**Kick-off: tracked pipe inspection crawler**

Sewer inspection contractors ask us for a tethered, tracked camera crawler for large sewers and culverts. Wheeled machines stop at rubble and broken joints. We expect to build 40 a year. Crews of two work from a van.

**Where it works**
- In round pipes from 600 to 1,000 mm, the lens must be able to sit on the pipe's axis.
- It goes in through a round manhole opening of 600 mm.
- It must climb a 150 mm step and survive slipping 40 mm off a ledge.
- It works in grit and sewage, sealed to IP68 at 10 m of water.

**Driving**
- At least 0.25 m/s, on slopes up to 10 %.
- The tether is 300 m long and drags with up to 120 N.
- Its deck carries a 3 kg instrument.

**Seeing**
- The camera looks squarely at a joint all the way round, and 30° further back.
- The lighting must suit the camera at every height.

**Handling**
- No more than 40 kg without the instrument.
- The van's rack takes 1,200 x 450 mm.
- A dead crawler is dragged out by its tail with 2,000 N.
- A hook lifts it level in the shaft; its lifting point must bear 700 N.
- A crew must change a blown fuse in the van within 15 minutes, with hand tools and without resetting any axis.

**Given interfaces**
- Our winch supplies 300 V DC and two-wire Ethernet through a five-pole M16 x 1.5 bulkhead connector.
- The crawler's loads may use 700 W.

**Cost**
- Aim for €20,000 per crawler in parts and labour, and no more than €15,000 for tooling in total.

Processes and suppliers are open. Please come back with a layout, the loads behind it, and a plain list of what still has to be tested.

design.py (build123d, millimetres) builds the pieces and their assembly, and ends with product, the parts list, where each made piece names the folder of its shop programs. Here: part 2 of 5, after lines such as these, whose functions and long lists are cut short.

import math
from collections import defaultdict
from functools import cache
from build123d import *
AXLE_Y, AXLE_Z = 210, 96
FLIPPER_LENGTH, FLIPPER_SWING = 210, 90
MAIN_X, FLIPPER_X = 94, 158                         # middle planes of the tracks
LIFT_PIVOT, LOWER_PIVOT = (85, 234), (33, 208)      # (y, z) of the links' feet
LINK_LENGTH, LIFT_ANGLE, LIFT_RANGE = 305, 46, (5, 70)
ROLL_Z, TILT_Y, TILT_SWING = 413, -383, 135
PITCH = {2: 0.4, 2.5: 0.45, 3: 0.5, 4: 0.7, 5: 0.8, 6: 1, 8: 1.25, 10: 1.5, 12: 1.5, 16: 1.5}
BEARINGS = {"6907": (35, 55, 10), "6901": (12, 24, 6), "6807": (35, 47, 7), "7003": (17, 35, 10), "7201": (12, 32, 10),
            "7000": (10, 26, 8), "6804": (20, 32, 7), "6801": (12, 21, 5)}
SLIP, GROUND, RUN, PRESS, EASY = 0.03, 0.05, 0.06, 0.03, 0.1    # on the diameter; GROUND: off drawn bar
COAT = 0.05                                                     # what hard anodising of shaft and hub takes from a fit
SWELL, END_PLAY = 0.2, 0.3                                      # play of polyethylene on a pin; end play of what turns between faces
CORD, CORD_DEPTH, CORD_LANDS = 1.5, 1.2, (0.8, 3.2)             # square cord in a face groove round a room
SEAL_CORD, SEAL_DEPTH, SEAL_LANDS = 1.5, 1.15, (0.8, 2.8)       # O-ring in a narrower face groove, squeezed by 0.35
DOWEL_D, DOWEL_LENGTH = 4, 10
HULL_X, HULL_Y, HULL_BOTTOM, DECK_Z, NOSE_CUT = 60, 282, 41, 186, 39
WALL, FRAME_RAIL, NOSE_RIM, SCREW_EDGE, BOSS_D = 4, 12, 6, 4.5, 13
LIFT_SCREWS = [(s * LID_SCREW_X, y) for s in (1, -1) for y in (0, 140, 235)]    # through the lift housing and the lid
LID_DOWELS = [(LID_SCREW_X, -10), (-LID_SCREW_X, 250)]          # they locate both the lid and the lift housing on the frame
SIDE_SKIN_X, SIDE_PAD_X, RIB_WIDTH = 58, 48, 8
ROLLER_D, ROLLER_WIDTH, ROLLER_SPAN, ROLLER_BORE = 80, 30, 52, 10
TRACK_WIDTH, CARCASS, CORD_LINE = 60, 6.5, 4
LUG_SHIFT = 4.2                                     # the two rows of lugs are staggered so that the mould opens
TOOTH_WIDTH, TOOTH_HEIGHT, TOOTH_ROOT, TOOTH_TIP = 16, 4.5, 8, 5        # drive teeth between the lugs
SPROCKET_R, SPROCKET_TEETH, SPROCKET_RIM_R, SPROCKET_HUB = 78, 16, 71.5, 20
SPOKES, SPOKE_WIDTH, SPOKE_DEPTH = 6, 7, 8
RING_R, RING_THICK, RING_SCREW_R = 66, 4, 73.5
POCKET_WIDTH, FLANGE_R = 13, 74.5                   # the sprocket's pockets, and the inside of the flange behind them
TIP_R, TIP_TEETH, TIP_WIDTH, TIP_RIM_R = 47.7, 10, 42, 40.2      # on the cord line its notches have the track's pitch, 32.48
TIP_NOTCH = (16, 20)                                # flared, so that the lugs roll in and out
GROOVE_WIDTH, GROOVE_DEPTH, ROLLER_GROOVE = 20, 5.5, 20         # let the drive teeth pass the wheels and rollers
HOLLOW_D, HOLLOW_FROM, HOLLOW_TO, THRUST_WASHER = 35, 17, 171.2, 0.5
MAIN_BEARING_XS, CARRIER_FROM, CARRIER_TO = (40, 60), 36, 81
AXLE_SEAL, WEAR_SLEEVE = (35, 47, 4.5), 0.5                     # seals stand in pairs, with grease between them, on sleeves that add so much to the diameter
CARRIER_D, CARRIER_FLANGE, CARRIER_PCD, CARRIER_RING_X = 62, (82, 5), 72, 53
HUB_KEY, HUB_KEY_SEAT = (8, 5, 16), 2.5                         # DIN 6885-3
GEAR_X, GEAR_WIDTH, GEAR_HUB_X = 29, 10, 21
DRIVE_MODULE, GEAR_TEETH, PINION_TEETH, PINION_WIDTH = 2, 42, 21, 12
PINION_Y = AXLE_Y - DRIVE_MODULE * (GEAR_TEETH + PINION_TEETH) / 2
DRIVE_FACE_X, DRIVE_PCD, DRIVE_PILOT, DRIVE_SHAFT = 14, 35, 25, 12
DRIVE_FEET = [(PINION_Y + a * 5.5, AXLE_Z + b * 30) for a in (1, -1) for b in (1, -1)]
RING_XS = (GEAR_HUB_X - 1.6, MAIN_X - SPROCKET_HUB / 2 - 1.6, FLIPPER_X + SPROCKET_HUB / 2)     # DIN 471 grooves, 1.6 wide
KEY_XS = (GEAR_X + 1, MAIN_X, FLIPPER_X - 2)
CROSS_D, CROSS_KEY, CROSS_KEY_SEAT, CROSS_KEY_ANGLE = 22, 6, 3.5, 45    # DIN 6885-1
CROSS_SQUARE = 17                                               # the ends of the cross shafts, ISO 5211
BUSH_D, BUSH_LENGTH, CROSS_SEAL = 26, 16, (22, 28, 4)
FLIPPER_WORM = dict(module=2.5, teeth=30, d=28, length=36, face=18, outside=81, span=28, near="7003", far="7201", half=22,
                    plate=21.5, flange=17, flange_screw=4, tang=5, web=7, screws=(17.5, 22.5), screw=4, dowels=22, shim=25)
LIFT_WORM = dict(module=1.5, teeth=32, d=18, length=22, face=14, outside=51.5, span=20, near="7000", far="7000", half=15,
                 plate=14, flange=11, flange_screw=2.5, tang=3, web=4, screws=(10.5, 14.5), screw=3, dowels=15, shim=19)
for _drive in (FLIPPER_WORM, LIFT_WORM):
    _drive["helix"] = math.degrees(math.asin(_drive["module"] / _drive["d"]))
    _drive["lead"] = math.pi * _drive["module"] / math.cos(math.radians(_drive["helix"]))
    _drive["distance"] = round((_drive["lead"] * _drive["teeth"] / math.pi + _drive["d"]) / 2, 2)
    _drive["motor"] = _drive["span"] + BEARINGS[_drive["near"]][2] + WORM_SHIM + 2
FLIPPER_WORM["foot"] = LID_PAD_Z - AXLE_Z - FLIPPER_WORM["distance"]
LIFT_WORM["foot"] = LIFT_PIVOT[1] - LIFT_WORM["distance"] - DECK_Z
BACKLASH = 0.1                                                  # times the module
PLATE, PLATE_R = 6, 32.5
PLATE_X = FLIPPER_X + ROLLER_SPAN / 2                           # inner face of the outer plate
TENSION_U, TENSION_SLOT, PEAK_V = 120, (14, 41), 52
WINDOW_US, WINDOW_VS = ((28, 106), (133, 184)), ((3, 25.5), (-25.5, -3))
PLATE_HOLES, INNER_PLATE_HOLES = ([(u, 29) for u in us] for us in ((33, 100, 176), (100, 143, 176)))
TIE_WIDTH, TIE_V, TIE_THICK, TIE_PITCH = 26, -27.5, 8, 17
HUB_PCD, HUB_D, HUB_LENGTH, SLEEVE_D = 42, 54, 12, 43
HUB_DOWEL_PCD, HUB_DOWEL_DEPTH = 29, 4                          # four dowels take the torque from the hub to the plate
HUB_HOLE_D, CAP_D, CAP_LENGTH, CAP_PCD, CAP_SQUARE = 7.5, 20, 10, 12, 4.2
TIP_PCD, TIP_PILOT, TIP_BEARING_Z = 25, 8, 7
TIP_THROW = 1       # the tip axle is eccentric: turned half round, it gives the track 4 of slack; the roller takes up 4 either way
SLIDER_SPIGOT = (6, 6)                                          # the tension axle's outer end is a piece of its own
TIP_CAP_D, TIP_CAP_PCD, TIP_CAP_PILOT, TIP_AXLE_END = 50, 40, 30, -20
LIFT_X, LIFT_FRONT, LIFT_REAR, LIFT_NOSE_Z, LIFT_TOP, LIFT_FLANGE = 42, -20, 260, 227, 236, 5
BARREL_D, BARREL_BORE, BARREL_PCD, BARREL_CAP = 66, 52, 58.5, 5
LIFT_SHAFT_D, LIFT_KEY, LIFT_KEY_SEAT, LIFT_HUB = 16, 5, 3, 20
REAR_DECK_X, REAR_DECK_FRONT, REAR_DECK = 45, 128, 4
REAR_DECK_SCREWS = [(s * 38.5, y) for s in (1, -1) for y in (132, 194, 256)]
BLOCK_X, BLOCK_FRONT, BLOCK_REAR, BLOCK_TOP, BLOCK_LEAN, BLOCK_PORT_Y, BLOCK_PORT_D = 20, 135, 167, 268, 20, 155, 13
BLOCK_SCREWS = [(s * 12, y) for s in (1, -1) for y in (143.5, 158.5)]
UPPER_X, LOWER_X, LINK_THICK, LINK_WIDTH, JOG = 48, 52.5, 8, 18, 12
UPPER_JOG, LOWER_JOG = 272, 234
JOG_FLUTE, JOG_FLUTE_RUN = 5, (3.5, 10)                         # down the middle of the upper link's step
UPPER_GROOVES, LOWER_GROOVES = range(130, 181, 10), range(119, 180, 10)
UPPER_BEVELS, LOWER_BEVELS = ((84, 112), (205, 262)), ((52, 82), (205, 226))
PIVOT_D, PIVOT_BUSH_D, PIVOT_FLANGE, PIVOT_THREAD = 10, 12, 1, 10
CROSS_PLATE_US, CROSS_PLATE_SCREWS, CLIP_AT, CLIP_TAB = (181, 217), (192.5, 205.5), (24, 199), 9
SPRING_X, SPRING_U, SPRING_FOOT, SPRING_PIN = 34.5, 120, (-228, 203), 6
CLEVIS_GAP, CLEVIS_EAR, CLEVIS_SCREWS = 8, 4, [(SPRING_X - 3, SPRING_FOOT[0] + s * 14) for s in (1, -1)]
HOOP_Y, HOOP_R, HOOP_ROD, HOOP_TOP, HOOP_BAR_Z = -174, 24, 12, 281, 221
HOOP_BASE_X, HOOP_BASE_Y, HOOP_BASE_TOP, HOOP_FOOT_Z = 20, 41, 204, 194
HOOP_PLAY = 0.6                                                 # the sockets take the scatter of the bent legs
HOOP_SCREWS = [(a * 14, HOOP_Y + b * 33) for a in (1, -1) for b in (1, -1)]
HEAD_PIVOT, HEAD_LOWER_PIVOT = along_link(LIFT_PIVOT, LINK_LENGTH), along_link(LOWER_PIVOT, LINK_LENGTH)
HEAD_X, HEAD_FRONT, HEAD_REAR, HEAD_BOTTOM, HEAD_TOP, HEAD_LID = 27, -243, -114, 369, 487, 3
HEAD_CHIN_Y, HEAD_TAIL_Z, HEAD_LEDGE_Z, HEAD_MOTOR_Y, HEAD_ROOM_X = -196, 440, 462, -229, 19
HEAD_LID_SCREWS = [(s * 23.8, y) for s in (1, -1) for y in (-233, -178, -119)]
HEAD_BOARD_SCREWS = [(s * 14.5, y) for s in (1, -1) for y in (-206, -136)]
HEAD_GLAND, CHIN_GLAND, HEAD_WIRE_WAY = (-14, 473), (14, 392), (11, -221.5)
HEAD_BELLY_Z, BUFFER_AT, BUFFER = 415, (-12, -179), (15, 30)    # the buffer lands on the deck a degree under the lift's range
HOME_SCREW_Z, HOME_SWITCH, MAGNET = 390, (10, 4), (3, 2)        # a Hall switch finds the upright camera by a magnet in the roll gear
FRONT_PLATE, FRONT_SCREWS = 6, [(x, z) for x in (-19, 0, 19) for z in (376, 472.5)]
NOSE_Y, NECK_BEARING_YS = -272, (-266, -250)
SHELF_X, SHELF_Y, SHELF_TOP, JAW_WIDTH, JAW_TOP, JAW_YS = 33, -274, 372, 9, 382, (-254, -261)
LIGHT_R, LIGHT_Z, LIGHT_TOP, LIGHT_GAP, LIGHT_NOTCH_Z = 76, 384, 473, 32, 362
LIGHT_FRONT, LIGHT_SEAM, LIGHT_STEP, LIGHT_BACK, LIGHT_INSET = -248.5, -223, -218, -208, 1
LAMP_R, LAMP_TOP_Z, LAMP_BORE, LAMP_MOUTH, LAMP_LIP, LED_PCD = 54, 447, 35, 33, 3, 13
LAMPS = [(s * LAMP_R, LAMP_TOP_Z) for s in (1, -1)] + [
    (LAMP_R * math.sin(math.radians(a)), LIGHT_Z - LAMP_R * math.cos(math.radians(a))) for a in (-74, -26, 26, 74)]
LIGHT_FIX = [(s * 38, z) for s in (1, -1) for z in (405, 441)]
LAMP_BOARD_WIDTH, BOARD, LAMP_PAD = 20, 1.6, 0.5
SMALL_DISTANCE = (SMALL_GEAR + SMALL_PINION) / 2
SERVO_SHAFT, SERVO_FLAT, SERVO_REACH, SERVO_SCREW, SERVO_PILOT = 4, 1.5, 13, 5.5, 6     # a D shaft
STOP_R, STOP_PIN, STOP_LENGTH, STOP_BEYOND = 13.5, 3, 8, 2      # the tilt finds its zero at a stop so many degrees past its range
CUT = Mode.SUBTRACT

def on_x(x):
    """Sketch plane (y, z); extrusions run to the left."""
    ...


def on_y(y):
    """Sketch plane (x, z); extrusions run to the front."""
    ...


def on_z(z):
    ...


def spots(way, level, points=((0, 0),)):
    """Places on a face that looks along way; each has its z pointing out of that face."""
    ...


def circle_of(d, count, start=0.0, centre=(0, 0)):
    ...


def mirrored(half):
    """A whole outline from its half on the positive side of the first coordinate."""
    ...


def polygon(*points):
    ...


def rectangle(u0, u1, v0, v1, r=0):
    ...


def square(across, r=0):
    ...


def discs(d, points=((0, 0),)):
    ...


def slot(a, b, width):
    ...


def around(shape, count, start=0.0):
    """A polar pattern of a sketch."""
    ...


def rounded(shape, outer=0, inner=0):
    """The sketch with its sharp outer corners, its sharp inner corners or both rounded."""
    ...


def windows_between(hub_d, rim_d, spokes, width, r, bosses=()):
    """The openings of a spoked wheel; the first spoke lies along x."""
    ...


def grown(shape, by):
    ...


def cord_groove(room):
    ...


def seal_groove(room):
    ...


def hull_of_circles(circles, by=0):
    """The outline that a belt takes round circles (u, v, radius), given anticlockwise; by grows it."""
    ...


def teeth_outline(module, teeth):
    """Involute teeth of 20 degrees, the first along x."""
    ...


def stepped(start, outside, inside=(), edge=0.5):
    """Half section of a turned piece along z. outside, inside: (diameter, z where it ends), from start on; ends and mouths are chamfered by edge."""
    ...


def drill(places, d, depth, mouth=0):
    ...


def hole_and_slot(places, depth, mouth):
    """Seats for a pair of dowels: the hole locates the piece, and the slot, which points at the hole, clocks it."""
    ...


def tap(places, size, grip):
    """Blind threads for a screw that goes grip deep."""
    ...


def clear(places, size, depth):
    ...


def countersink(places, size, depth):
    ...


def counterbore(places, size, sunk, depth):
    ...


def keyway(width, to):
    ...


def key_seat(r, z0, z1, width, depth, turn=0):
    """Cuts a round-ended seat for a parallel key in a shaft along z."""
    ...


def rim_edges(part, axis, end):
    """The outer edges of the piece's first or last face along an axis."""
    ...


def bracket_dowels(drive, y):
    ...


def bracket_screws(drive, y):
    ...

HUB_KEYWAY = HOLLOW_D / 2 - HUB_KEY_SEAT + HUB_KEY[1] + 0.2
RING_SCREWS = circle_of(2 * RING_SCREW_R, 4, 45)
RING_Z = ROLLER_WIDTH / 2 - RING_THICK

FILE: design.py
@cache
def make_sprocket():
    hub_d, top = 44, SPROCKET_HUB / 2
    with BuildPart() as sprocket:
        back, web = -ROLLER_WIDTH / 2, top - SPOKE_DEPTH
        section = polygon((0, -top), (hub_d / 2, -top), (hub_d / 2, web), (SPROCKET_RIM_R, web), (SPROCKET_RIM_R, -RING_Z), (FLANGE_R, -RING_Z),
                          (FLANGE_R, back), (SPROCKET_R, back), (SPROCKET_R, RING_Z), (RING_R, RING_Z), (RING_R, top), (0, top))
        revolve(Plane.XZ * section, Axis.Z)
        extrude(on_z(web) * windows_between(hub_d, 2 * SPROCKET_RIM_R, SPOKES, SPOKE_WIDTH, 4.5, [discs(7, RING_SCREWS)]), RING_Z - web, mode=CUT)
        pocket = rectangle(SPROCKET_R - TOOTH_HEIGHT - 0.5, SPROCKET_R + 8, -POCKET_WIDTH / 2, POCKET_WIDTH / 2, 3.2)
        extrude(on_z(RING_Z) * around(pocket, SPROCKET_TEETH, 180 / SPROCKET_TEETH), -RING_Z - GROOVE_WIDTH / 2 + 1, mode=CUT)
        # behind the spokes each pocket is open to the inside, so that the teeth press the mud through
        window = discs(2 * FLANGE_R) & rectangle(RING_R - 4, SPROCKET_R, -POCKET_WIDTH / 2, POCKET_WIDTH / 2)
        extrude(on_z(back) * around(rounded(window, outer=3.2), SPROCKET_TEETH, 180 / SPROCKET_TEETH), web - back, mode=CUT)
        drill(spots("+Z", top) + spots("-Z", -top), HOLLOW_D + COAT, top, 0.5)
        extrude(keyway(HUB_KEY[0] + COAT, HUB_KEYWAY), top, both=True, mode=CUT)
        tap(spots("+Z", RING_Z, RING_SCREWS), 3, 6)
    return sprocket.part


@cache
def make_sprocket_ring():
    with BuildPart() as ring:
        extrude(discs(2 * SPROCKET_R) - discs(2 * RING_R), RING_THICK)
        countersink(spots("+Z", RING_THICK, RING_SCREWS), 3, RING_THICK)
    return ring.part


TIP_HUB_Z = TIP_BEARING_Z + BEARINGS["6901"][2]


def tip_wheel_blank():
    end, groove, seat = TIP_WIDTH / 2, GROOVE_WIDTH / 2, BEARINGS["6901"][1]
    return stepped(-end, [(2 * TIP_R, -groove), (2 * (TIP_R - GROOVE_DEPTH), groove), (2 * TIP_R, end)],
                   [(2 * TIP_RIM_R, -TIP_HUB_Z), (seat, -TIP_BEARING_Z), (seat - 4, TIP_BEARING_Z), (seat, TIP_HUB_Z), (2 * TIP_RIM_R, end)])


@cache
def make_tip_wheel():
    with BuildPart() as wheel:
        revolve(tip_wheel_blank(), Axis.Z)
        flank = [(TIP_RIM_R - 3, TIP_NOTCH[0] / 2), (TIP_R + 1, TIP_NOTCH[1] / 2)]
        notch = polygon(*((u, -v) for u, v in flank), *reversed(flank))
        for s in (1, -1):
            notches = around(notch, TIP_TEETH, s * math.degrees(LUG_SHIFT / (TIP_R + CORD_LINE)))
            extrude(on_z(s * 1.5) * (discs(2 * TIP_RIM_R) - discs(30)), s * TIP_HUB_Z, mode=CUT)
            extrude(on_z(s * ROLLER_WIDTH / 2) * notches, s * TIP_WIDTH, mode=CUT)
        drill(spots("+Z", 1.5, circle_of(54, 6)), 18, 3)        # lets mud out
    return wheel.part


# ================================================================ axles and track drives
AXLE_SEAL_XS, CROSS_SEAL_XS = ([end - k * seal[2] for k in (2, 1)] for end, seal in ((CARRIER_TO, AXLE_SEAL), (HOLLOW_TO, CROSS_SEAL)))


@cache
def make_seal_carrier():
    _, seat, width = BEARINGS["6907"]
    spigot, (flange, thick), stop = CARRIER_D - SLIP, CARRIER_FLANGE, MAIN_BEARING_XS[1] + width
    with BuildPart() as carrier:
        revolve(stepped(CARRIER_FROM, [(spigot, CARRIER_RING_X), (CARRIER_D - 3, CARRIER_RING_X + 2.65), (spigot, HULL_X), (flange, HULL_X + thick),
                                       (60, stop + 3), (53, CARRIER_TO)],
                        [(seat, MAIN_BEARING_XS[0] - 2.15), (58, MAIN_BEARING_XS[0]), (seat, stop), (44, AXLE_SEAL_XS[0]), (AXLE_SEAL[1], CARRIER_TO)]), Axis.Z)
        clear(spots("+Z", HULL_X + thick, circle_of(CARRIER_PCD, 6)), 4, thick)
    return carrier.part


BUSH_XS = (HOLLOW_FROM, CROSS_SEAL_XS[0] - BUSH_LENGTH)


@cache
def make_hollow_shaft():
    d, collar = HOLLOW_D, (MAIN_BEARING_XS[0] + BEARINGS["6907"][2], MAIN_BEARING_XS[1])
    free = d - SLIP
    with BuildPart() as shaft:
        outside = [(free, RING_XS[0]), (33, RING_XS[0] + 1.6), (free, MAIN_BEARING_XS[0]), (d, collar[0]), (40, collar[1]), (d, RING_XS[1]),
                   (33, RING_XS[1] + 1.6), (free, RING_XS[2]), (33, RING_XS[2] + 1.6), (free, HOLLOW_TO)]
        inside = [(BUSH_D, BUSH_XS[0] + BUSH_LENGTH), (25, BUSH_XS[1]), (BUSH_D, BUSH_XS[1] + BUSH_LENGTH), (CROSS_SEAL[1], HOLLOW_TO)]
        revolve(stepped(HOLLOW_FROM, outside, inside), Axis.Z)
        for z in KEY_XS:
            key_seat(d / 2, z - HUB_KEY[2] / 2, z + HUB_KEY[2] / 2, HUB_KEY[0], HUB_KEY_SEAT)
    return shaft.part


ARM_BEARING_X = FLIPPER_X - (ROLLER_SPAN + PLATE + BEARINGS["6807"][2]) / 2     # in the middle of the flipper's inner plate


def axle_spacer(start, outside):
    """It lies between a sprocket and the inner ring of the flipper's bearing."""
    with BuildPart() as sleeve:
        revolve(stepped(start, outside, [(HOLLOW_D + SWELL, outside[-1][1])], 0.3), Axis.Z)
    return sleeve.part


@cache
def make_hub_sleeve():
    return axle_spacer(MAIN_X + SPROCKET_HUB / 2, [(SLEEVE_D, ARM_BEARING_X - 1), (38.5, ARM_BEARING_X)])


@cache
def make_hub_spacer():
    start = ARM_BEARING_X + BEARINGS["6807"][2]
    return axle_spacer(start, [(38.5, start + 1), (SLEEVE_D, FLIPPER_X - SPROCKET_HUB / 2 - END_PLAY)])


WHEEL_HUB_D, WHEEL_KEY_LENGTH, WHEEL_KEY_TURNS = 36, 32, (0, 180)        # two keys bear the 230 N m of a drop of 50 onto the tips


CROSS_WAIST, CROSS_WAIST_XS = 20, (BUSH_XS[0] + BUSH_LENGTH + 2, BUSH_XS[1] - 2)        # between its bushes the shaft is a torsion bar, which softens a drop


def cross_shaft_blank():
    (near, far), r = CROSS_WAIST_XS, CROSS_WAIST / 2
    waists = [Plane.XZ * polygon((r + 1, s * near), (r, s * (near + 4)), (r, s * (far - 4)), (r + 1, s * far)) for s in (1, -1)]
    return stepped(-PLATE_X, [(CROSS_D - GROUND, PLATE_X)]) - waists


@cache
def make_cross_shaft():
    with BuildPart() as shaft:
        revolve(cross_shaft_blank(), Axis.Z)
        for turn in WHEEL_KEY_TURNS:
            key_seat(CROSS_D / 2, -WHEEL_KEY_LENGTH / 2, WHEEL_KEY_LENGTH / 2, CROSS_KEY, CROSS_KEY_SEAT, turn)
        for s in (1, -1):
            extrude(on_z(s * PLATE_X) * (square(2 * CROSS_D) - square(CROSS_SQUARE - SLIP - COAT)), -s * HUB_LENGTH, mode=CUT)
        ends = circle_of(CAP_PCD, 4, CROSS_KEY_ANGLE)
        tap(spots("+Z", PLATE_X, ends) + spots("-Z", -PLATE_X, ends), 3, 7)
    return shaft.part


def gear_blank(module, teeth, z0, z1, before=(), after=(), bore=0):
    """Section of a gear before hobbing; before, after: (diameter, z) of its hubs, outward from the teeth."""
    tip = module * (teeth + 2)
    starts = [z for _, z in reversed(before)] + [z0]
    outside = [(d, z) for (d, _), z in zip(reversed(before), starts[1:])] + [(tip, z1), *after]
    return stepped(starts[0], outside, [(bore, outside[-1][1])], 0.3)


def hob(module, teeth, z0, z1):
    """Cuts the gaps between the teeth; the first tooth lies along x."""
    gaps = (discs(module * (teeth + 4)) - teeth_outline(module, teeth)).face()
    extrude(on_z(z0) * gaps, z1 - z0, dir=(0, 0, 1), mode=CUT)


def drive_gear_blank():
    return gear_blank(DRIVE_MODULE, GEAR_TEETH, GEAR_X - GEAR_WIDTH / 2, GEAR_X + GEAR_WIDTH / 2, [(46, GEAR_HUB_X)],
                      [(46, MAIN_BEARING_XS[0] - 3), (40, MAIN_BEARING_XS[0])], HOLLOW_D)


@cache
def make_drive_gear():
    with BuildPart() as gear:
        revolve(drive_gear_blank(), Axis.Z)
        hob(DRIVE_MODULE, GEAR_TEETH, GEAR_X - GEAR_WIDTH / 2, GEAR_X + GEAR_WIDTH / 2)
        extrude(on_z(GEAR_X) * windows_between(46, 70, 5, 6, 4.5), GEAR_WIDTH, both=True, mode=CUT)
        extrude(keyway(HUB_KEY[0], HUB_KEYWAY), HULL_X, mode=CUT)
    return gear.part


PINION_KEY, PINION_KEYWAY = 4, DRIVE_SHAFT / 2 + 1.8            # DIN 6885-1


def drive_pinion_blank():
    return gear_blank(DRIVE_MODULE, PINION_TEETH, 0, PINION_WIDTH, bore=DRIVE_SHAFT)


@cache
def make_drive_pinion():
    with BuildPart() as pinion:
        revolve(drive_pinion_blank(), Axis.Z)
        hob(DRIVE_MODULE, PINION_TEETH, 0, PINION_WIDTH)
        extrude(keyway(PINION_KEY, PINION_KEYWAY), PINION_WIDTH, mode=CUT)
    return pinion.part


DRIVE_PLATE = 8
DRIVE_SCREWS = circle_of(DRIVE_PCD, 4, 45, (PINION_Y, AXLE_Z))


@cache
def make_motor_bracket():
    with BuildPart() as bracket:
        strap = rectangle(PINION_Y - 11, PINION_Y + 11, AXLE_Z - 35.5, AXLE_Z + 35.5, 2)
        extrude(on_x(DRIVE_FACE_X) * strap, SIDE_PAD_X - DRIVE_FACE_X)
        extrude(on_x(DRIVE_FACE_X + DRIVE_PLATE) * rectangle(0, AXLE_Y, AXLE_Z - 24.5, AXLE_Z + 24.5), HULL_X, mode=CUT)
        extrude(on_x(DRIVE_FACE_X) * rounded(strap + rectangle(PINION_Y - 19, PINION_Y + 19, AXLE_Z - 19, AXLE_Z + 19, 3), inner=4.5), DRIVE_PLATE)
        drill(spots("-X", DRIVE_FACE_X, [(PINION_Y, AXLE_Z)]), DRIVE_PILOT, DRIVE_PLATE, 0.5)
        countersink(spots("+X", DRIVE_FACE_X + DRIVE_PLATE, DRIVE_SCREWS), 4, DRIVE_PLATE)
        clear(spots("-X", DRIVE_FACE_X, DRIVE_FEET), 4, SIDE_PAD_X - DRIVE_FACE_X)
    return bracket.part


# ================================================================ worm drives of the flippers and the lift
def worm_blank(drive):
    """Along z, the motor at the negative end."""
    (near, _, near_width), (far, _, far_width) = BEARINGS[drive["near"]], BEARINGS[drive["far"]]
    span, thread = drive["span"], drive["length"] / 2
    return stepped(-span - near_width, [(near, -span), (near + 3.5, -thread), (drive["d"] + 2 * drive["module"], thread), (far + 3.5, span), (far, span + far_width)])


def worm_groove(drive):
    """Root radius, and the groove's width there; its flanks stand at 20 degrees."""
    depth = 1.25 * drive["module"]
    return drive["d"] / 2 - depth, round(drive["lead"] / 2 - 2 * depth * math.tan(math.radians(20)), 2)


def worm(drive):
    lead, (root, width) = drive["lead"], worm_groove(drive)
    high = 2.25 * drive["module"] + 0.3
    flare = width / 2 + high * math.tan(math.radians(20))
    section = Plane.XZ * polygon((root, -width / 2), (root + high, -flare), (root + high, flare), (root, width / 2))
    turn = Solid.sweep(section.face(), Edge.make_helix(lead, lead, root), is_frenet=True)
    count = math.ceil(drive["length"] / 2 / lead + 0.5)
    with BuildPart() as screw:
        revolve(worm_blank(drive), Axis.Z)
        for k in range(-count, count):
            add(Pos(0, 0, k * lead) * turn, mode=CUT, clean=False)
        end = -drive["span"] - BEARINGS[drive["near"]][2]
        extrude(on_z(end) * rectangle(-20, 20, -drive["tang"] / 2, drive["tang"] / 2), drive["tang"] + 2, mode=CUT, clean=False)
    return screw.part


@cache
def make_flipper_worm():
    return worm(FLIPPER_WORM)


@cache
def make_lift_worm():
    return worm(LIFT_WORM)


CROSS_KEYWAY, LIFT_KEYWAY = CROSS_D / 2 + 2.8, LIFT_SHAFT_D / 2 + 2.3


def wheel_gap(drive, z):
    """A tooth gap of a worm wheel in the plane at z: all that a hob of the worm's shape sweeps as the two roll together."""
    module, lead, distance = drive["module"], drive["lead"], drive["distance"]
    pitch, hob_tip = distance - drive["d"] / 2, drive["d"] / 2 + 1.25 * module
    root, rim = distance - math.sqrt(hob_tip ** 2 - z ** 2), drive["outside"] / 2 + 0.3

    def flank(r, side):
        swing, angles = math.acos(min(root / r, 1)), []
        for turn in (swing * k / 40 for k in range(-40, 41)):
            depth = distance - r * math.cos(turn)
            half = lead / 4 + BACKLASH * module / 2 - (math.hypot(depth, z) - drive["d"] / 2) * math.tan(math.radians(20))
            angles.append(turn + (lead * math.atan2(z, depth) / math.tau + side * half - r * math.sin(turn)) / pitch)
        angle = max(angles) if side > 0 else min(angles)
        return r * math.cos(angle), r * math.sin(angle), z

    low, high = ([flank(root + (rim - root) * f, side) for f in (0, 0.12, 0.3, 0.5, 0.75, 1)] for side in (-1, 1))
    return Wire([Edge.make_spline(low), Edge.make_line(low[-1], high[-1]), Edge.make_spline(high[::-1]), Edge.make_line(high[0], low[0])])


def worm_wheel(drive, hub_d, hub, bore, keyways, web=0):
    """A catalogue wheel, throated round its worm; the first tooth lies along x."""
    face, teeth, module = drive["face"] / 2, drive["teeth"], drive["module"]
    section = rectangle(bore / 2, drive["outside"] / 2, -face, face) + rectangle(bore / 2, hub_d / 2, -hub, hub)
    section -= discs(drive["d"] - 2 * module, [(drive["distance"], 0)])
    for s in (1, -1) if web else ():
        section -= rectangle(hub_d / 2, drive["outside"] / 2 - 5 * module, s * web / 2, s * 2 * hub, 2)
    gap = Solid.make_loft([wheel_gap(drive, (face + 0.2) * k / 3) for k in range(-3, 4)])
    with BuildPart() as wheel:
        revolve(Plane.XZ * section, Axis.Z)
        drill(spots("+Z", hub) + spots("-Z", -hub), bore, hub, 0.5)
        extrude(keyways, hub, both=True, mode=CUT)
        add([Rot(0, 0, 360 * (k + 0.5) / teeth) * gap for k in range(teeth)], mode=CUT, clean=False)
    return wheel.part


@cache
def flipper_wheel():
    return worm_wheel(FLIPPER_WORM, WHEEL_HUB_D, HOLLOW_FROM - END_PLAY, CROSS_D, around(keyway(CROSS_KEY, CROSS_KEYWAY), len(WHEEL_KEY_TURNS)), web=5)


@cache
def lift_wheel():
    return worm_wheel(LIFT_WORM, 26, LIFT_HUB / 2, LIFT_SHAFT_D, keyway(LIFT_KEY, LIFT_KEYWAY))


def flange_screws(drive):
    return circle_of(2 * math.sqrt(2) * drive["flange"], 4, 45)


def worm_bracket(drive):
    """The worm lies along y, the motor at its negative end; the bracket's seat is above it."""
    half, span, foot, web = drive["half"], drive["span"], drive["foot"], drive["web"]
    (_, near, _), (_, far, far_width) = BEARINGS[drive["near"]], BEARINGS[drive["far"]]
    with BuildPart() as bracket:
        extrude(on_z(-half + 0.5) * rectangle(-half, half, -drive["motor"], span + far_width + 2.5), foot + half - 0.5)
        extrude(on_z(foot - web) * rectangle(-2 * half, 2 * half, -span, span), -3 * half, mode=CUT)
        drill(spots("-Y", -drive["motor"]), near, drive["motor"] - span, 0.5)
        drill(spots("-Y", -span), far, 2 * span + far_width)
        drill(spots("-Y", span), far - 5, far_width + 2.5)
        tap(spots("-Y", -drive["motor"], flange_screws(drive)), drive["flange_screw"], drive["motor"] - span - 3)
        clear(spots("+Z", foot, bracket_screws(drive, 0)), drive["screw"], web)
        hole_and_slot(spots("+Z", foot, bracket_dowels(drive, 0)), 5, 0.3)
    return bracket.part


@cache
def make_flipper_worm_bracket():
    return worm_bracket(FLIPPER_WORM)


@cache
def make_lift_worm_bracket():
    return worm_bracket(LIFT_WORM)


# ================================================================ flippers
TIE_SCREWS = [(TENSION_U + s * TIE_PITCH / 2, TIE_V) for s in (1, -1)]
TIP = (FLIPPER_LENGTH - TIP_THROW, 0)                           # the seat of the tip axle in each plate


def plate_outline():
    peak = polygon((TENSION_U - 24, PLATE_R - 6), (TENSION_U + 24, PLATE_R - 6), (TENSION_U + 3.5, PEAK_V), (TENSION_U - 3.5, PEAK_V))
    return rounded(slot((0, 0), TIP, 2 * PLATE_R) + peak, inner=14) - slot(*((TENSION_U, v) for v in TENSION_SLOT), ROLLER_BORE)


def tension_hole():
    clear(spots("+Y", PEAK_V, [(TENSION_U, PLATE / 2)]), 3, PEAK_V - TENSION_SLOT[1])

@cache
def make_outer_plate():
    with BuildPart() as plate:
        windows = Sketch() + [rectangle(*u, *v) for u in WINDOW_US for v in WINDOW_VS]
        extrude(plate_outline() - rounded(windows - discs(2 * PLATE_R - 5, [(0, 0), TIP]), outer=4.2), PLATE)
        chamfer(plate.faces().sort_by(Axis.Z)[-1].edges(), 0.8)
        counterbore(spots("+Z", PLATE, circle_of(HUB_PCD, 6)), 4, 4, PLATE)
        drill(spots("+Z", PLATE, circle_of(HUB_PCD, 6, 30)), HUB_HOLE_D, PLATE)
        clear(spots("+Z", PLATE, circle_of(CAP_PCD, 4)), 3, PLATE)
        drill(spots("-Z", 0, circle_of(HUB_DOWEL_PCD, 4, CROSS_KEY_ANGLE)), DOWEL_D + SLIP, HUB_DOWEL_DEPTH + 0.3, 0.3)
        drill(spots("+Z", PLATE, [TIP]), TIP_PILOT, PLATE)
        countersink(spots("+Z", PLATE, circle_of(TIP_PCD, 4, 0, TIP) + TIE_SCREWS), 3, PLATE)
        drill(spots("+Z", PLATE, PLATE_HOLES), 2.5, PLATE)
        tension_hole()
    return plate.part


@cache
def make_inner_plate():
    with BuildPart() as plate:
        (near, far), high = WINDOW_US, WINDOW_VS[0][1] - 1
        windows = rectangle(near[0] + 10, near[1] - 1, -high, high, 4.2) + rounded(rectangle(far[0] + 1, far[1], -high, high) - discs(2 * PLATE_R - 5, [TIP]), outer=4.2)
        extrude(plate_outline() - windows, PLATE)
        chamfer(plate.faces().sort_by(Axis.Z)[0].edges(), 0.8)
        drill(spots("-Z", 0), BEARINGS["6807"][1], PLATE, 0.5)
        drill(spots("-Z", 0, [TIP]), TIP_CAP_PILOT, PLATE, 0.5)
        drill(spots("-Z", 0, circle_of(TIP_CAP_PCD, 6, 0, TIP)), 3, PLATE)
        countersink(spots("-Z", 0, TIE_SCREWS), 3, PLATE)
        drill(spots("-Z", 0, INNER_PLATE_HOLES), 2.5, PLATE)
        tension_hole()
    return plate.part


@cache
def make_outer_plate_mirrored():
    with BuildPart() as plate:
        add(make_outer_plate())
        mirror(about=Plane.YZ, mode=Mode.REPLACE)
    return plate.part


@cache
def make_inner_plate_mirrored():
    with BuildPart() as plate:
        add(make_inner_plate())
        mirror(about=Plane.YZ, mode=Mode.REPLACE)
    return plate.part


@cache
def make_plate_tie():
    ends = [(s * TIE_PITCH / 2, 0) for s in (1, -1)]
    with BuildPart() as tie:
        extrude(on_y(0) * (rectangle(-TIE_WIDTH / 2, TIE_WIDTH / 2, -ROLLER_SPAN / 2, ROLLER_SPAN / 2) - rectangle(-8, 8, -15, 15, 4.5)), TIE_THICK / 2, both=True)
        tap(spots("+Z", ROLLER_SPAN / 2, ends) + spots("-Z", -ROLLER_SPAN / 2, ends), 3, 6)
    return tie.part


TENSION_Z = (ROLLER_SPAN + PLATE) / 2                           # each tension screw lies in the middle of a plate


@cache
def make_tension_axle():
    face, (bore, deep) = ROLLER_SPAN / 2, SLIDER_SPIGOT
    with BuildPart() as axle:
        revolve(stepped(-face - PLATE, [(ROLLER_BORE - RUN, face)], [(0, face - deep - 0.5), (bore, face)]), Axis.Z)
        drill(spots("+Y", ROLLER_BORE / 2, [(0, -TENSION_Z)]), 3, ROLLER_BORE)
    return axle.part


@cache
def make_tension_slider():
    """It is hung on its screw in the outer plate on the bench, and its spigot enters the tension axle as the plate goes on."""
    face, (bore, deep) = ROLLER_SPAN / 2, SLIDER_SPIGOT
    with BuildPart() as slider:
        revolve(stepped(face - deep, [(bore - RUN, face), (ROLLER_BORE - RUN, face + PLATE)]), Axis.Z)
        drill(spots("+Y", ROLLER_BORE / 2, [(0, TENSION_Z)]), 3, ROLLER_BORE)
    return slider.part


def flipper_hub_blank():
    return stepped(0, [(HUB_D, HUB_LENGTH)], [(CROSS_SQUARE, HUB_LENGTH)])


@cache
def make_flipper_hub():
    with BuildPart() as hub:
        revolve(flipper_hub_blank(), Axis.Z)
        drill(spots("+Z", HUB_LENGTH, circle_of(HUB_PCD, 6, -CROSS_KEY_ANGLE)), 4, HUB_LENGTH)
        drill(spots("+Z", HUB_LENGTH, circle_of(HUB_PCD, 6, 30 - CROSS_KEY_ANGLE)), HUB_HOLE_D, HUB_LENGTH)
        drill(spots("+Z", HUB_LENGTH, circle_of(HUB_DOWEL_PCD, 4)), DOWEL_D, HUB_LENGTH)
        extrude(square(CROSS_SQUARE, 1), HUB_LENGTH, mode=CUT)
    return hub.part


def pivot_cap_blank():
    return stepped(0, [(CAP_D, CAP_LENGTH)])


@cache
def make_pivot_cap():
    with BuildPart() as cap:
        revolve(pivot_cap_blank(), Axis.Z)
        counterbore(spots("+Z", CAP_LENGTH, circle_of(CAP_PCD, 4)), 3, 3, CAP_LENGTH)
        extrude(square(CAP_SQUARE), CAP_LENGTH, mode=CUT)
    return cap.part


TIP_PILOT_Z = ROLLER_SPAN / 2 + PLATE - 2


def tip_axle_blank():
    face, thread = ROLLER_SPAN / 2, TIP_AXLE_END + 8.4
    outside = [(BEARINGS["6901"][0], TIP_HUB_Z), (15.5, face - 6), (33, face), (TIP_PILOT + 4 * TIP_THROW, TIP_PILOT_Z)]
    return stepped(TIP_AXLE_END, outside, [(5, thread), (5 - PITCH[5], thread + 1.4), (0, TIP_PILOT_Z)])


@cache
def make_tip_axle():
    """About the wheel's axis; the pilot and its screws stand off it by the throw."""
    face, seat = ROLLER_SPAN / 2, (-TIP_THROW, 0)
    with BuildPart() as axle:
        revolve(tip_axle_blank(), Axis.Z)
        extrude(on_z(face) * (discs(TIP_PCD) - discs(TIP_PILOT - SLIP, [seat])), PLATE, mode=CUT)
        chamfer(rim_edges(axle, Axis.Z, -1), 0.5)
        drill(spots("+Z", face, circle_of(TIP_PCD, 4, 0, seat)), 3, 6)
    return axle.part


TIP_CAP_Z, TIP_SCREW_Z, TIP_SPIGOT_Z = -ROLLER_SPAN / 2 - PLATE - 4, TIP_AXLE_END - 5, TIP_AXLE_END - 1
TIP_SPIGOT_END = -TIP_HUB_Z - END_PLAY                          # the screw clamps the cap on the axle's end, and the bearings stay free


def tip_cap_blank():
    outside = [(23, TIP_CAP_Z), (TIP_CAP_D, -ROLLER_SPAN / 2 - PLATE), (TIP_CAP_PILOT - SLIP, -ROLLER_SPAN / 2 - 2), (15.5 + 4 * TIP_THROW, TIP_SPIGOT_END)]
    return stepped(TIP_CAP_Z - 1, outside, [(13.5, TIP_SCREW_Z), (0, TIP_SPIGOT_END)], 0.4)


@cache
def make_tip_cap():
    """About its seat in the plate; the spigot that holds the axle stands off it by the throw."""
    axle = [(TIP_THROW, 0)]
    with BuildPart() as cap:
        revolve(tip_cap_blank(), Axis.Z)
        extrude(on_z(TIP_SPIGOT_Z) * (discs(TIP_CAP_PILOT) - discs(15.5, axle)), ROLLER_SPAN, mode=CUT)
        drill(spots("+Z", TIP_SPIGOT_END, axle), BEARINGS["6901"][0] + SLIP, TIP_SPIGOT_END - TIP_AXLE_END, 0.4)
        clear(spots("+Z", TIP_AXLE_END, axle), 5, TIP_AXLE_END - TIP_SCREW_Z)
        countersink(spots("-Z", TIP_CAP_Z, circle_of(TIP_CAP_PCD, 6)), 3, 4)
    return cap.part


# ================================================================ lift
def lift_floor():
    return rectangle(-LIFT_X + WALL, LIFT_X - WALL, LIFT_FRONT + WALL, LIFT_REAR - WALL, 6.5)


@cache
def lift_room():
    room = rectangle(-LIFT_X + WALL, LIFT_X - WALL, REAR_DECK_FRONT + WALL, LIFT_REAR - WALL)
    return rounded(room - discs(13.2, REAR_DECK_SCREWS), outer=6.5)


BARREL_SCREWS = circle_of(BARREL_PCD, 4, 45)
PEDESTAL_X = LOWER_X - PIVOT_FLANGE


@cache
def make_lift_housing():
    (y, z), flange = LIFT_PIVOT, DECK_Z + LIFT_FLANGE
    with BuildPart() as housing:
        body = rectangle(LIFT_FRONT, y, DECK_Z, LIFT_NOSE_Z) + rectangle(y, LIFT_REAR, DECK_Z, LIFT_TOP) + discs(BARREL_D, [LIFT_PIVOT])
        extrude(on_x(0) * rounded(body, inner=8.5), LIFT_X, both=True)
        pedestal = slot((LOWER_PIVOT[0], DECK_Z + 10), LOWER_PIVOT, 20) + rectangle(LOWER_PIVOT[0] - 10, LOWER_PIVOT[0] + 10, DECK_Z, LOWER_PIVOT[1])
        extrude(on_x(0) * rounded(rectangle(LIFT_FRONT, LIFT_REAR, DECK_Z, flange) + pedestal, inner=6.5), PEDESTAL_X, both=True)
        # rooms for the worm, its wheel and its motor
        tunnel = rectangle(-29, 29, 0, REAR_DECK_FRONT + 25, 6.5) + rectangle(-LIFT_X + WALL, LIFT_X - WALL, LIFT_FRONT + WALL, y - BARREL_D / 2 - 2, 6.5)
        pivots = discs(13, [(s * (LIFT_X - WALL + 3), LOWER_PIVOT[0]) for s in (1, -1)])
        extrude(on_z(DECK_Z) * rounded(tunnel - pivots, outer=6.5, inner=2), LIFT_NOSE_Z - DECK_Z - 3, mode=CUT)
        extrude(on_z(DECK_Z) * rectangle(-29, 29, y, REAR_DECK_FRONT - 1, 10.5), LIFT_TOP - WALL - DECK_Z, mode=CUT)
        relief = rectangle(-LIFT_X + WALL, LIFT_X - WALL, LIFT_FRONT + WALL, y + 36, 6.5)
        extrude(on_z(DECK_Z) * rounded(relief - pivots, outer=6.5), z - BARREL_BORE / 2 - 3 - DECK_Z, mode=CUT)
        extrude(on_z(DECK_Z) * lift_room(), LIFT_TOP - DECK_Z, mode=CUT)
        extrude(on_z(DECK_Z) * cord_groove(lift_floor()), CORD_DEPTH, mode=CUT)
        extrude(on_z(LIFT_TOP) * cord_groove(lift_room()), -CORD_DEPTH, mode=CUT)
        for way, s in (("+X", 1), ("-X", -1)):
            drill(spots(way, s * LIFT_X, [LIFT_PIVOT]), BARREL_BORE, LIFT_X, 0.5)
            tap(spots(way, s * LIFT_X, [(y + u, z + v) for u, v in BARREL_SCREWS]), 2.5, 5)
            tap(spots(way, s * PEDESTAL_X, [LOWER_PIVOT]), 8, PIVOT_THREAD)
        clear(spots("+Z", flange, LIFT_SCREWS), 4, LIFT_FLANGE)
        hole_and_slot(spots("-Z", DECK_Z, LID_DOWELS), 3.2, 0.2)        # blind, so that the dowels are shut in
        tap(spots("+Z", LIFT_TOP, REAR_DECK_SCREWS), 3, 6)
    return housing.part


CAP_FROM, CAP_RING_X, LIFT_BUSH, LIFT_SEAL = LIFT_X - 10, LIFT_X - 7, (LIFT_SHAFT_D, 20, 10), (LIFT_SHAFT_D, 22, 4)
LIFT_WASHER = 0.95                                              # picked thrust washers leave the lift's shaft 0.05 of play each way
LIFT_SEAL_X = LIFT_X + 0.8


@cache
def make_barrel_cap():
    spigot, face = BARREL_BORE - EASY, LIFT_X + BARREL_CAP
    with BuildPart() as cap:
        revolve(stepped(CAP_FROM, [(spigot, CAP_RING_X), (BARREL_BORE - 3, CAP_RING_X + 2.65), (spigot, LIFT_X), (BARREL_D, face)],
                        [(LIFT_BUSH[1], CAP_FROM + LIFT_BUSH[2]), (LIFT_SHAFT_D + 1, LIFT_SEAL_X), (LIFT_SEAL[1], face)], 0.4), Axis.Z)
        extrude(on_z(CAP_FROM) * (discs(BARREL_BORE - 7) - discs(LIFT_BUSH[1] + 6)), 12, mode=CUT)
        countersink(spots("+Z", face, BARREL_SCREWS), 2.5, BARREL_CAP)
    return cap.part


LIFT_SHAFT_X, LIFT_KEY_LENGTH = UPPER_X + LINK_THICK, 18


@cache
def make_lift_shaft():
    d, hub, end = LIFT_SHAFT_D - GROUND, LIFT_HUB / 2, LIFT_SHAFT_X
    with BuildPart() as shaft:
        revolve(stepped(-end, [(d, -hub - 1.05), (15.2, 0.05 - hub), (d, hub - 0.05), (15.2, hub + 1.05), (d, end)]), Axis.Z)
        for z0, z1 in ((-LIFT_KEY_LENGTH / 2, LIFT_KEY_LENGTH / 2), (UPPER_X, end + 5), (-end - 5, -UPPER_X)):
            key_seat(LIFT_SHAFT_D / 2, z0, z1, LIFT_KEY, LIFT_KEY_SEAT)
        tap(spots("+Z", end) + spots("-Z", -end), 5, 8.5)
    return shaft.part


def link_body(outline, jog, grooves, bevels):
    """A lift link along x with its outer face up: it steps in by JOG, and has cross grooves and bevelled edges."""
    half, lag, end = LINK_WIDTH / 2, 3.5, LINK_LENGTH + 20
    extrude(on_z(-JOG) * outline, JOG + LINK_THICK)
    side = polygon((-30, 0), (jog - lag, 0), (jog - lag + JOG, -JOG), (end, -JOG), (end, LINK_THICK - JOG), (jog + JOG, LINK_THICK - JOG), (jog, LINK_THICK), (-30, LINK_THICK))
    extrude(on_y(0) * side, 30, both=True, mode=Mode.INTERSECT)
    extrude(on_z(LINK_THICK) * (Sketch() + [slot((u, -4), (u, 4), 3.2) for u in grooves]), -1, mode=CUT)
    for u0, u1 in bevels:
        for v in (half + 1, -half - 1):
            loft([on_z(LINK_THICK - 2.5) * slot((u0, v), (u1, v), 1), on_z(LINK_THICK + 0.5) * slot((u0, v), (u1, v), 7)], ruled=True, mode=CUT)
    drill(spots("-Z", -JOG, [(LINK_LENGTH, 0)]), PIVOT_BUSH_D, LINK_THICK, 0.3)


JOG_FLUTE_ENDS = [(UPPER_JOG + run, LINK_THICK - run) for run in JOG_FLUTE_RUN]      # (u, z)


@cache
def make_upper_link():
    with BuildPart() as link:
        outline = slot((0, 0), (LINK_LENGTH, 0), LINK_WIDTH) + hull_of_circles([(0, 0, 20), (75, 0, LINK_WIDTH / 2 - 1)])
        link_body(rounded(outline, inner=20), UPPER_JOG, UPPER_GROOVES, UPPER_BEVELS)
        upper, lower = (on_z(z) * slot((u, 0), (u + JOG, 0), JOG_FLUTE) for u, z in JOG_FLUTE_ENDS)
        loft([upper, lower], ruled=True, mode=CUT)
        extrude(upper, LINK_THICK, mode=CUT)
        drill(spots("-Z", 0), LIFT_SHAFT_D, LINK_THICK, 0.3)
        extrude(keyway(LIFT_KEY, LIFT_KEYWAY), LINK_THICK, mode=CUT)
        countersink(spots("+Z", LINK_THICK, [(u, 0) for u in CROSS_PLATE_SCREWS]), 3, LINK_THICK)
        countersink(spots("+Z", LINK_THICK, [(SPRING_U, 0)]), 4, LINK_THICK)
    return link.part


@cache
def make_lower_link():
    with BuildPart() as link:
        outline = slot((0, 0), (LINK_LENGTH, 0), LINK_WIDTH) + hull_of_circles([(0, 0, 14), (40, 0, LINK_WIDTH / 2 - 1)])
        link_body(rounded(outline, inner=20), LOWER_JOG, LOWER_GROOVES, LOWER_BEVELS)
        drill(spots("-Z", 0), PIVOT_BUSH_D, LINK_THICK, 0.3)
    return link.part


@cache
def make_cross_plate():
    with BuildPart() as plate:
        extrude(rectangle(-UPPER_X, UPPER_X, *CROSS_PLATE_US), LINK_THICK / 2, both=True)
        for way, s in (("+X", 1), ("-X", -1)):
            tap(spots(way, s * UPPER_X, [(u, 0) for u in CROSS_PLATE_SCREWS]), 3, 6)
        drill(spots("+Z", LINK_THICK / 2, [(CLIP_AT[0] - CLIP_TAB, CLIP_AT[1])]), 3, LINK_THICK)
    return plate.part


PIVOT_SHANK = PIVOT_FLANGE + LINK_THICK + 0.1


@cache
def make_pivot_bolt():
    with BuildPart() as bolt:
        revolve(stepped(-PIVOT_THREAD, [(8, -2), (6.2, 0), (PIVOT_D - SLIP, PIVOT_SHANK), (16, PIVOT_SHANK + 3)], edge=0.8), Axis.Z)
        drill(spots("+Z", PIVOT_SHANK + 3, circle_of(10, 2)), 2, 2)      # for a pin spanner
    return bolt.part


CLIP_GROOVE = (5, 0.75)                                         # DIN 6799


@cache
def make_spring_stud():
    eye, (groove, width) = CLEVIS_GAP / 2, CLIP_GROOVE
    pin = SPRING_PIN - RUN
    with BuildPart() as stud:
        revolve(stepped(-eye - 2.5, [(pin, -eye - width), (groove, -eye), (pin, eye), (10, UPPER_X - SPRING_X)], edge=0.4), Axis.Z)
        tap(spots("+Z", UPPER_X - SPRING_X), 4, 4)
    return stud.part


@cache
def make_clevis_pin():
    ear, (groove, width) = CLEVIS_GAP / 2 + CLEVIS_EAR, CLIP_GROOVE
    pin = SPRING_PIN - RUN
    with BuildPart() as rivet:
        revolve(stepped(-ear - 2.6, [(pin, -ear - 0.1 - width), (groove, -ear - 0.1), (pin, ear), (9, ear + 1.5)], edge=0.4), Axis.Z)
    return rivet.part


@cache
def make_clevis():
    (y, z), half = SPRING_FOOT, CLEVIS_GAP / 2 + CLEVIS_EAR
    with BuildPart() as clevis:
        extrude(on_z(DECK_Z) * rectangle(SPRING_X - half - 1, SPRING_X + half, y - 20, y + 20, 2), 3)
        extrude(on_x(SPRING_X) * polygon(*((y + u, v) for u, v in mirrored([(7.5, DECK_Z), (7.5, z + 5.5), (6, z + 7)]))), half, both=True)
        extrude(on_z(DECK_Z + 3) * rectangle(SPRING_X - CLEVIS_GAP / 2, SPRING_X + CLEVIS_GAP / 2, y - 10, y + 10), 24, mode=CUT)
        drill(spots("+X", SPRING_X + half, [SPRING_FOOT]), SPRING_PIN, 2 * half)
        countersink(spots("+Z", DECK_Z + 3, CLEVIS_SCREWS), 4, 3)
    return clevis.part


HOOP_LEGS = [(0, HOOP_Y + s * HOOP_R) for s in (-1, 1)]
HOOP_BEND_Z = HOOP_TOP - HOOP_ROD / 2 - HOOP_R


@cache
def make_hoop():
    (_, front), (_, rear) = HOOP_LEGS
    with BuildPart() as hoop:
        with BuildLine(Plane.YZ):
            Line((front, HOOP_FOOT_Z), (front, HOOP_BEND_Z))
            RadiusArc((front, HOOP_BEND_Z), (rear, HOOP_BEND_Z), HOOP_R)
            Line((rear, HOOP_BEND_Z), (rear, HOOP_FOOT_Z))
        sweep(on_z(HOOP_FOOT_Z) * discs(HOOP_ROD, HOOP_LEGS[:1]))
        tap(spots("-Z", HOOP_FOOT_Z, HOOP_LEGS), 6, 8)
    return hoop.part


HOOP_BAR = 4


@cache
def make_hoop_bar():
    with BuildPart() as bar:
        extrude(rectangle(-4, 4, -HOOP_R, HOOP_R) - discs(HOOP_ROD + 0.1, [(0, HOOP_R), (0, -HOOP_R)]), HOOP_BAR)
        drill(spots("+Z", HOOP_BAR), STOP_PIN, HOOP_BAR)
    return bar.part


@cache
def make_hoop_base():
    height = HOOP_BASE_TOP - DECK_Z
    with BuildPart() as base:
        extrude(on_z(DECK_Z) * rectangle(-HOOP_BASE_X, HOOP_BASE_X, HOOP_Y - HOOP_BASE_Y, HOOP_Y + HOOP_BASE_Y, 3), height)
        chamfer(rim_edges(base, Axis.Z, -1), 0.8)
        extrude(on_z(DECK_Z) * rectangle(-17, 17, HOOP_Y - 13, HOOP_Y + 13, 4.5), height - 3, mode=CUT)
        extrude(on_z(DECK_Z) * rectangle(-HOOP_BASE_X, HOOP_BASE_X, HOOP_Y - 4.5, HOOP_Y + 4.5), 7, mode=CUT)   # a drain in each side
        drill(spots("+Z", HOOP_BASE_TOP, HOOP_LEGS), HOOP_ROD + HOOP_PLAY, HOOP_BASE_TOP - HOOP_FOOT_Z, 0.3)
        countersink(spots("-Z", DECK_Z, HOOP_LEGS), 6, HOOP_FOOT_Z - DECK_Z)
        counterbore(spots("+Z", HOOP_BASE_TOP, HOOP_SCREWS), 4, 5, height)
    return base.part


REAR_DECK_TOP = LIFT_TOP + REAR_DECK


def block_floor():
    """The cable block's cord runs round its port and its screws."""
    return rectangle(-BLOCK_X + 4.2, BLOCK_X - 4.2, BLOCK_FRONT + 4.2, BLOCK_REAR - 4.2, 3.5)


@cache
def make_rear_deck():
    with BuildPart() as deck:
        extrude(on_z(LIFT_TOP) * rectangle(-REAR_DECK_X, REAR_DECK_X, REAR_DECK_FRONT - 1, LIFT_REAR + 1, 2), REAR_DECK)
        extrude(on_z(LIFT_TOP) * rectangle(-30, 30, BLOCK_REAR + 5, LIFT_REAR - 10, 8.5), 1.5, mode=CUT)
        countersink(spots("+Z", REAR_DECK_TOP, REAR_DECK_SCREWS), 3, REAR_DECK)
        extrude(on_z(REAR_DECK_TOP) * cord_groove(block_floor()), -CORD_DEPTH, mode=CUT)
        clear(spots("+Z", REAR_DECK_TOP, BLOCK_SCREWS), 3, REAR_DECK)
        drill(spots("+Z", REAR_DECK_TOP, [(0, BLOCK_PORT_Y)]), BLOCK_PORT_D, REAR_DECK)
    return deck.part


BLOCK_SLOPE = (BLOCK_TOP - REAR_DECK_TOP) * math.tan(math.radians(BLOCK_LEAN))
BLOCK_GLAND = Pos(0, BLOCK_FRONT + BLOCK_SLOPE / 2, (REAR_DECK_TOP + BLOCK_TOP) / 2) * Rot(90 - BLOCK_LEAN, 0, 0)


@cache
def make_cable_block():
    with BuildPart() as block:
        extrude(on_x(0) * polygon((BLOCK_FRONT, REAR_DECK_TOP), (BLOCK_REAR, REAR_DECK_TOP), (BLOCK_REAR, BLOCK_TOP - 8), (BLOCK_REAR - 8, BLOCK_TOP),
                                  (BLOCK_FRONT + BLOCK_SLOPE, BLOCK_TOP)), BLOCK_X, both=True)
        drill(spots("-Z", REAR_DECK_TOP, [(0, BLOCK_PORT_Y)]), 14, 16)
        drill([BLOCK_GLAND], 12, 15)
        drill([BLOCK_GLAND * Pos(s * 16, 2) for s in (1, -1)], 2.5, 4)
        tap(spots("-Z", REAR_DECK_TOP, BLOCK_SCREWS), 3, 6)
    return block.part


# ================================================================ head and light
def head_front_room():
    return rectangle(-HEAD_X + WALL, HEAD_X - WALL, 385, 455, 6.5)


def head_top_room():
    return rectangle(-HEAD_ROOM_X, HEAD_ROOM_X, HEAD_MOTOR_Y, HEAD_REAR - 8, 6.5)


ROLL_MOTOR_Z = ROLL_Z + SMALL_DISTANCE
WING = 6
UPPER_BOSS_X, LOWER_BOSS_X = UPPER_X - JOG - PIVOT_FLANGE, LOWER_X - JOG - PIVOT_FLANGE


@cache
def make_head_bracket():
    with BuildPart() as head:
        outline = polygon((HEAD_FRONT, HEAD_BOTTOM), (HEAD_CHIN_Y, HEAD_BOTTOM), (HEAD_CHIN_Y, HEAD_BELLY_Z), (-169, HEAD_BELLY_Z), (-144, HEAD_TAIL_Z),
                          (HEAD_REAR, HEAD_TAIL_Z), (HEAD_REAR, HEAD_TOP), (HEAD_FRONT, HEAD_TOP))
        extrude(on_x(0) * rounded(outline, inner=6.5), HEAD_X, both=True)
        extrude(on_x(0) * rectangle(LIGHT_BACK, LIGHT_BACK + WING, 398, 448), 44, both=True)    # carries the light
        for pivot, x in ((HEAD_PIVOT, UPPER_BOSS_X), (HEAD_LOWER_PIVOT, LOWER_BOSS_X)):
            extrude(on_x(0) * discs(18, [pivot]), x, both=True)
            tap(spots("+X", x, [pivot]) + spots("-X", -x, [pivot]), 8, PIVOT_THREAD)
        for s in (1, -1):
            extrude(on_x(s * HEAD_X) * (rectangle(-193, -159, 466, HEAD_TOP - 3, 3.2) + rectangle(-128, -118, 470, 480, 3.2)), -s, mode=CUT)
        # rooms for the roll gears, the slip ring, the motor and the board
        extrude(on_y(HEAD_MOTOR_Y - 3) * head_front_room(), HEAD_MOTOR_Y - 3 - HEAD_FRONT, mode=CUT)
        switch_post = rectangle(-HOME_SWITCH[0] / 2, HOME_SWITCH[0] / 2, HEAD_BOTTOM, HOME_SCREW_Z + 5)
        extrude(on_y(HEAD_CHIN_Y - 6) * rounded(rectangle(-HEAD_X + WALL, HEAD_X - WALL, 385, 428) - switch_post, outer=6.5), HEAD_CHIN_Y - 6 - HEAD_FRONT, mode=CUT)
        tap(spots("-Y", HEAD_MOTOR_Y - 3, [(0, HOME_SCREW_Z)]), 2.5, 4)
        extrude(on_y(HEAD_FRONT) * cord_groove(head_front_room()), -CORD_DEPTH, mode=CUT)
        extrude(on_z(HEAD_TOP) * head_top_room(), HEAD_LEDGE_Z - HEAD_TOP, mode=CUT)
        extrude(on_z(HEAD_TOP) * seal_groove(head_top_room()), -SEAL_DEPTH, mode=CUT)
        posts = [rectangle(x - math.copysign(4, x), 2 * x, y - 4, y + 4, 2) for x, y in HEAD_BOARD_SCREWS]
        for rear, floor in ((-143, 446), (-166, ROLL_MOTOR_Z - 9)):
            extrude(on_z(HEAD_LEDGE_Z) * rounded(rectangle(-HEAD_ROOM_X, HEAD_ROOM_X, HEAD_MOTOR_Y, rear) - posts, outer=6.5), floor - HEAD_LEDGE_Z, mode=CUT)
        extrude(on_z(HEAD_BOTTOM) * rectangle(-HEAD_X + WALL, HEAD_X - WALL, HEAD_FRONT + 11, HEAD_CHIN_Y - WALL, 6.5), 12, mode=CUT)
        # the tail and the belly are hollow underneath
        extrude(on_z(HEAD_TAIL_Z) * rectangle(-17, 17, -140, HEAD_REAR - 3, 6.5), 14, mode=CUT)
        extrude(on_z(HEAD_BELLY_Z) * rectangle(-5, 17, HEAD_CHIN_Y + 7, -171, 6.5), 12, mode=CUT)
        way_x, way_y = HEAD_WIRE_WAY        # wide enough for the slip ring's plug
        extrude(on_z(ROLL_MOTOR_Z - 9) * rectangle(way_x - 8, way_x + 8, way_y - 7.5, way_y + 7.5, 6.5), -4, mode=CUT)
        tap(spots("-Z", HEAD_BELLY_Z, [BUFFER_AT]), 4, 6)
        drill(spots("-Y", HEAD_MOTOR_Y - 3, [(0, ROLL_MOTOR_Z)]), SERVO_PILOT, 3)
        countersink(spots("-Y", HEAD_MOTOR_Y - 3, [(s * SERVO_SCREW, ROLL_MOTOR_Z) for s in (1, -1)]), 2.5, 3)
        tap(spots("-Y", HEAD_FRONT, FRONT_SCREWS), 4, 6)
        tap(spots("+Z", HEAD_TOP, HEAD_LID_SCREWS), 2.5, 5)
        tap(spots("+Z", HEAD_LEDGE_Z, HEAD_BOARD_SCREWS), 2.5, 3.4)
        clear(spots("+Y", LIGHT_BACK + WING, LIGHT_FIX), 4, WING)
        drill(spots("+Y", HEAD_REAR, [HEAD_GLAND]), 12, 14)
        drill(spots("+Y", HEAD_CHIN_Y, [CHIN_GLAND]), 8, 6)
    return head.part


@cache
def make_head_lid():
    with BuildPart() as lid:
        extrude(on_z(HEAD_TOP) * rectangle(-HEAD_X, HEAD_X, HEAD_FRONT, HEAD_REAR), HEAD_LID)
        countersink(spots("+Z", HEAD_TOP + HEAD_LID, HEAD_LID_SCREWS), 2.5, HEAD_LID)
    return lid.part


FRONT_FACE = HEAD_FRONT - FRONT_PLATE
JAW_X = SHELF_X - JAW_WIDTH / 2


@cache
def make_front_plate():
    _, seat, width = BEARINGS["6804"]
    axis = [(0, ROLL_Z)]
    with BuildPart() as plate:
        extrude(on_y(HEAD_FRONT) * rectangle(-HEAD_X, HEAD_X, HEAD_BOTTOM, HEAD_TOP + HEAD_LID), FRONT_PLATE)
        extrude(on_y(FRONT_FACE) * discs(52, axis), 5)
        extrude(on_y(FRONT_FACE) * discs(40, axis), FRONT_FACE - NOSE_Y)
        extrude(on_y(FRONT_FACE) * rectangle(-SHELF_X, SHELF_X, HEAD_BOTTOM, SHELF_TOP), FRONT_FACE - SHELF_Y)
        for z in (451, 461):
            extrude(on_y(FRONT_FACE) * rectangle(-HEAD_X, HEAD_X, z, z + 6.2), -1.5, mode=CUT)
        drill(spots("-Y", NOSE_Y, axis), seat, NECK_BEARING_YS[0] + width - NOSE_Y, 0.5)
        drill(spots("+Y", HEAD_FRONT, axis), seat, width, 0.5)
        drill(spots("+Y", HEAD_FRONT, axis), seat - 4, HEAD_FRONT - NOSE_Y)
        clear(spots("-Y", FRONT_FACE, FRONT_SCREWS), 4, FRONT_PLATE)
        clear(spots("-Z", HEAD_BOTTOM, [(s * JAW_X, y) for s in (1, -1) for y in JAW_YS]), 3, SHELF_TOP - HEAD_BOTTOM)
    return plate.part


JAW_SCREW_Z = (SHELF_TOP + JAW_TOP) / 2


@cache
def make_guard_jaw():
    with BuildPart() as jaw:
        extrude(on_y(FRONT_FACE - 0.5) * polygon(*mirrored([(JAW_WIDTH / 2, SHELF_TOP), (JAW_WIDTH / 2, JAW_TOP - 1.5), (JAW_WIDTH / 2 - 1.5, JAW_TOP)])), FRONT_FACE - 0.5 - SHELF_Y)
        tap(spots("-Z", SHELF_TOP, [(0, y) for y in JAW_YS]), 3, 5)
        drill(spots("-Y", SHELF_Y, [(0, JAW_SCREW_Z)]), 5, 2.5)        # the screw that takes a lens guard
        tap(spots("-Y", SHELF_Y + 2.5, [(0, JAW_SCREW_Z)]), 2.5, 5)
    return jaw.part


@cache
def light_outline():
    body = (discs(2 * LIGHT_R, [(0, LIGHT_Z)]) & rectangle(-LIGHT_R, LIGHT_R, 0, LIGHT_Z)) + polygon(*mirrored([(LIGHT_R, LIGHT_Z), (LIGHT_R, LIGHT_TOP - 5), (LIGHT_R - 5, LIGHT_TOP)]))
    mouth = polygon(*mirrored([(LIGHT_GAP, LIGHT_TOP - 5), (LIGHT_GAP + 6, LIGHT_TOP + 1)]))
    return body - rectangle(-LIGHT_GAP, LIGHT_GAP, LIGHT_NOTCH_Z, 2 * LIGHT_TOP, 18) - mouth


def lamp_band(width, beyond):
    """A U-shaped strip through the lamps' axes."""
    def u_shape(r, top):
        return (discs(2 * r, [(0, LIGHT_Z)]) & rectangle(-r, r, 0, LIGHT_Z)) + rectangle(-r, r, LIGHT_Z, top)
    return rounded(u_shape(LAMP_R + width / 2, LAMP_TOP_Z + beyond) - u_shape(LAMP_R - width / 2, 2 * LIGHT_TOP), outer=4.5)


LAMP_BED_Y = LIGHT_SEAM + BOARD + LAMP_PAD


def lamp_bed():
    return lamp_band(LAMP_BOARD_WIDTH + 0.4, 12.2)


@cache
def light_room():
    """Grown and shrunk again, so that the O-ring has no sharp turn."""
    return grown(grown(lamp_bed() + discs(LAMP_BORE, LAMPS), 7), -7)
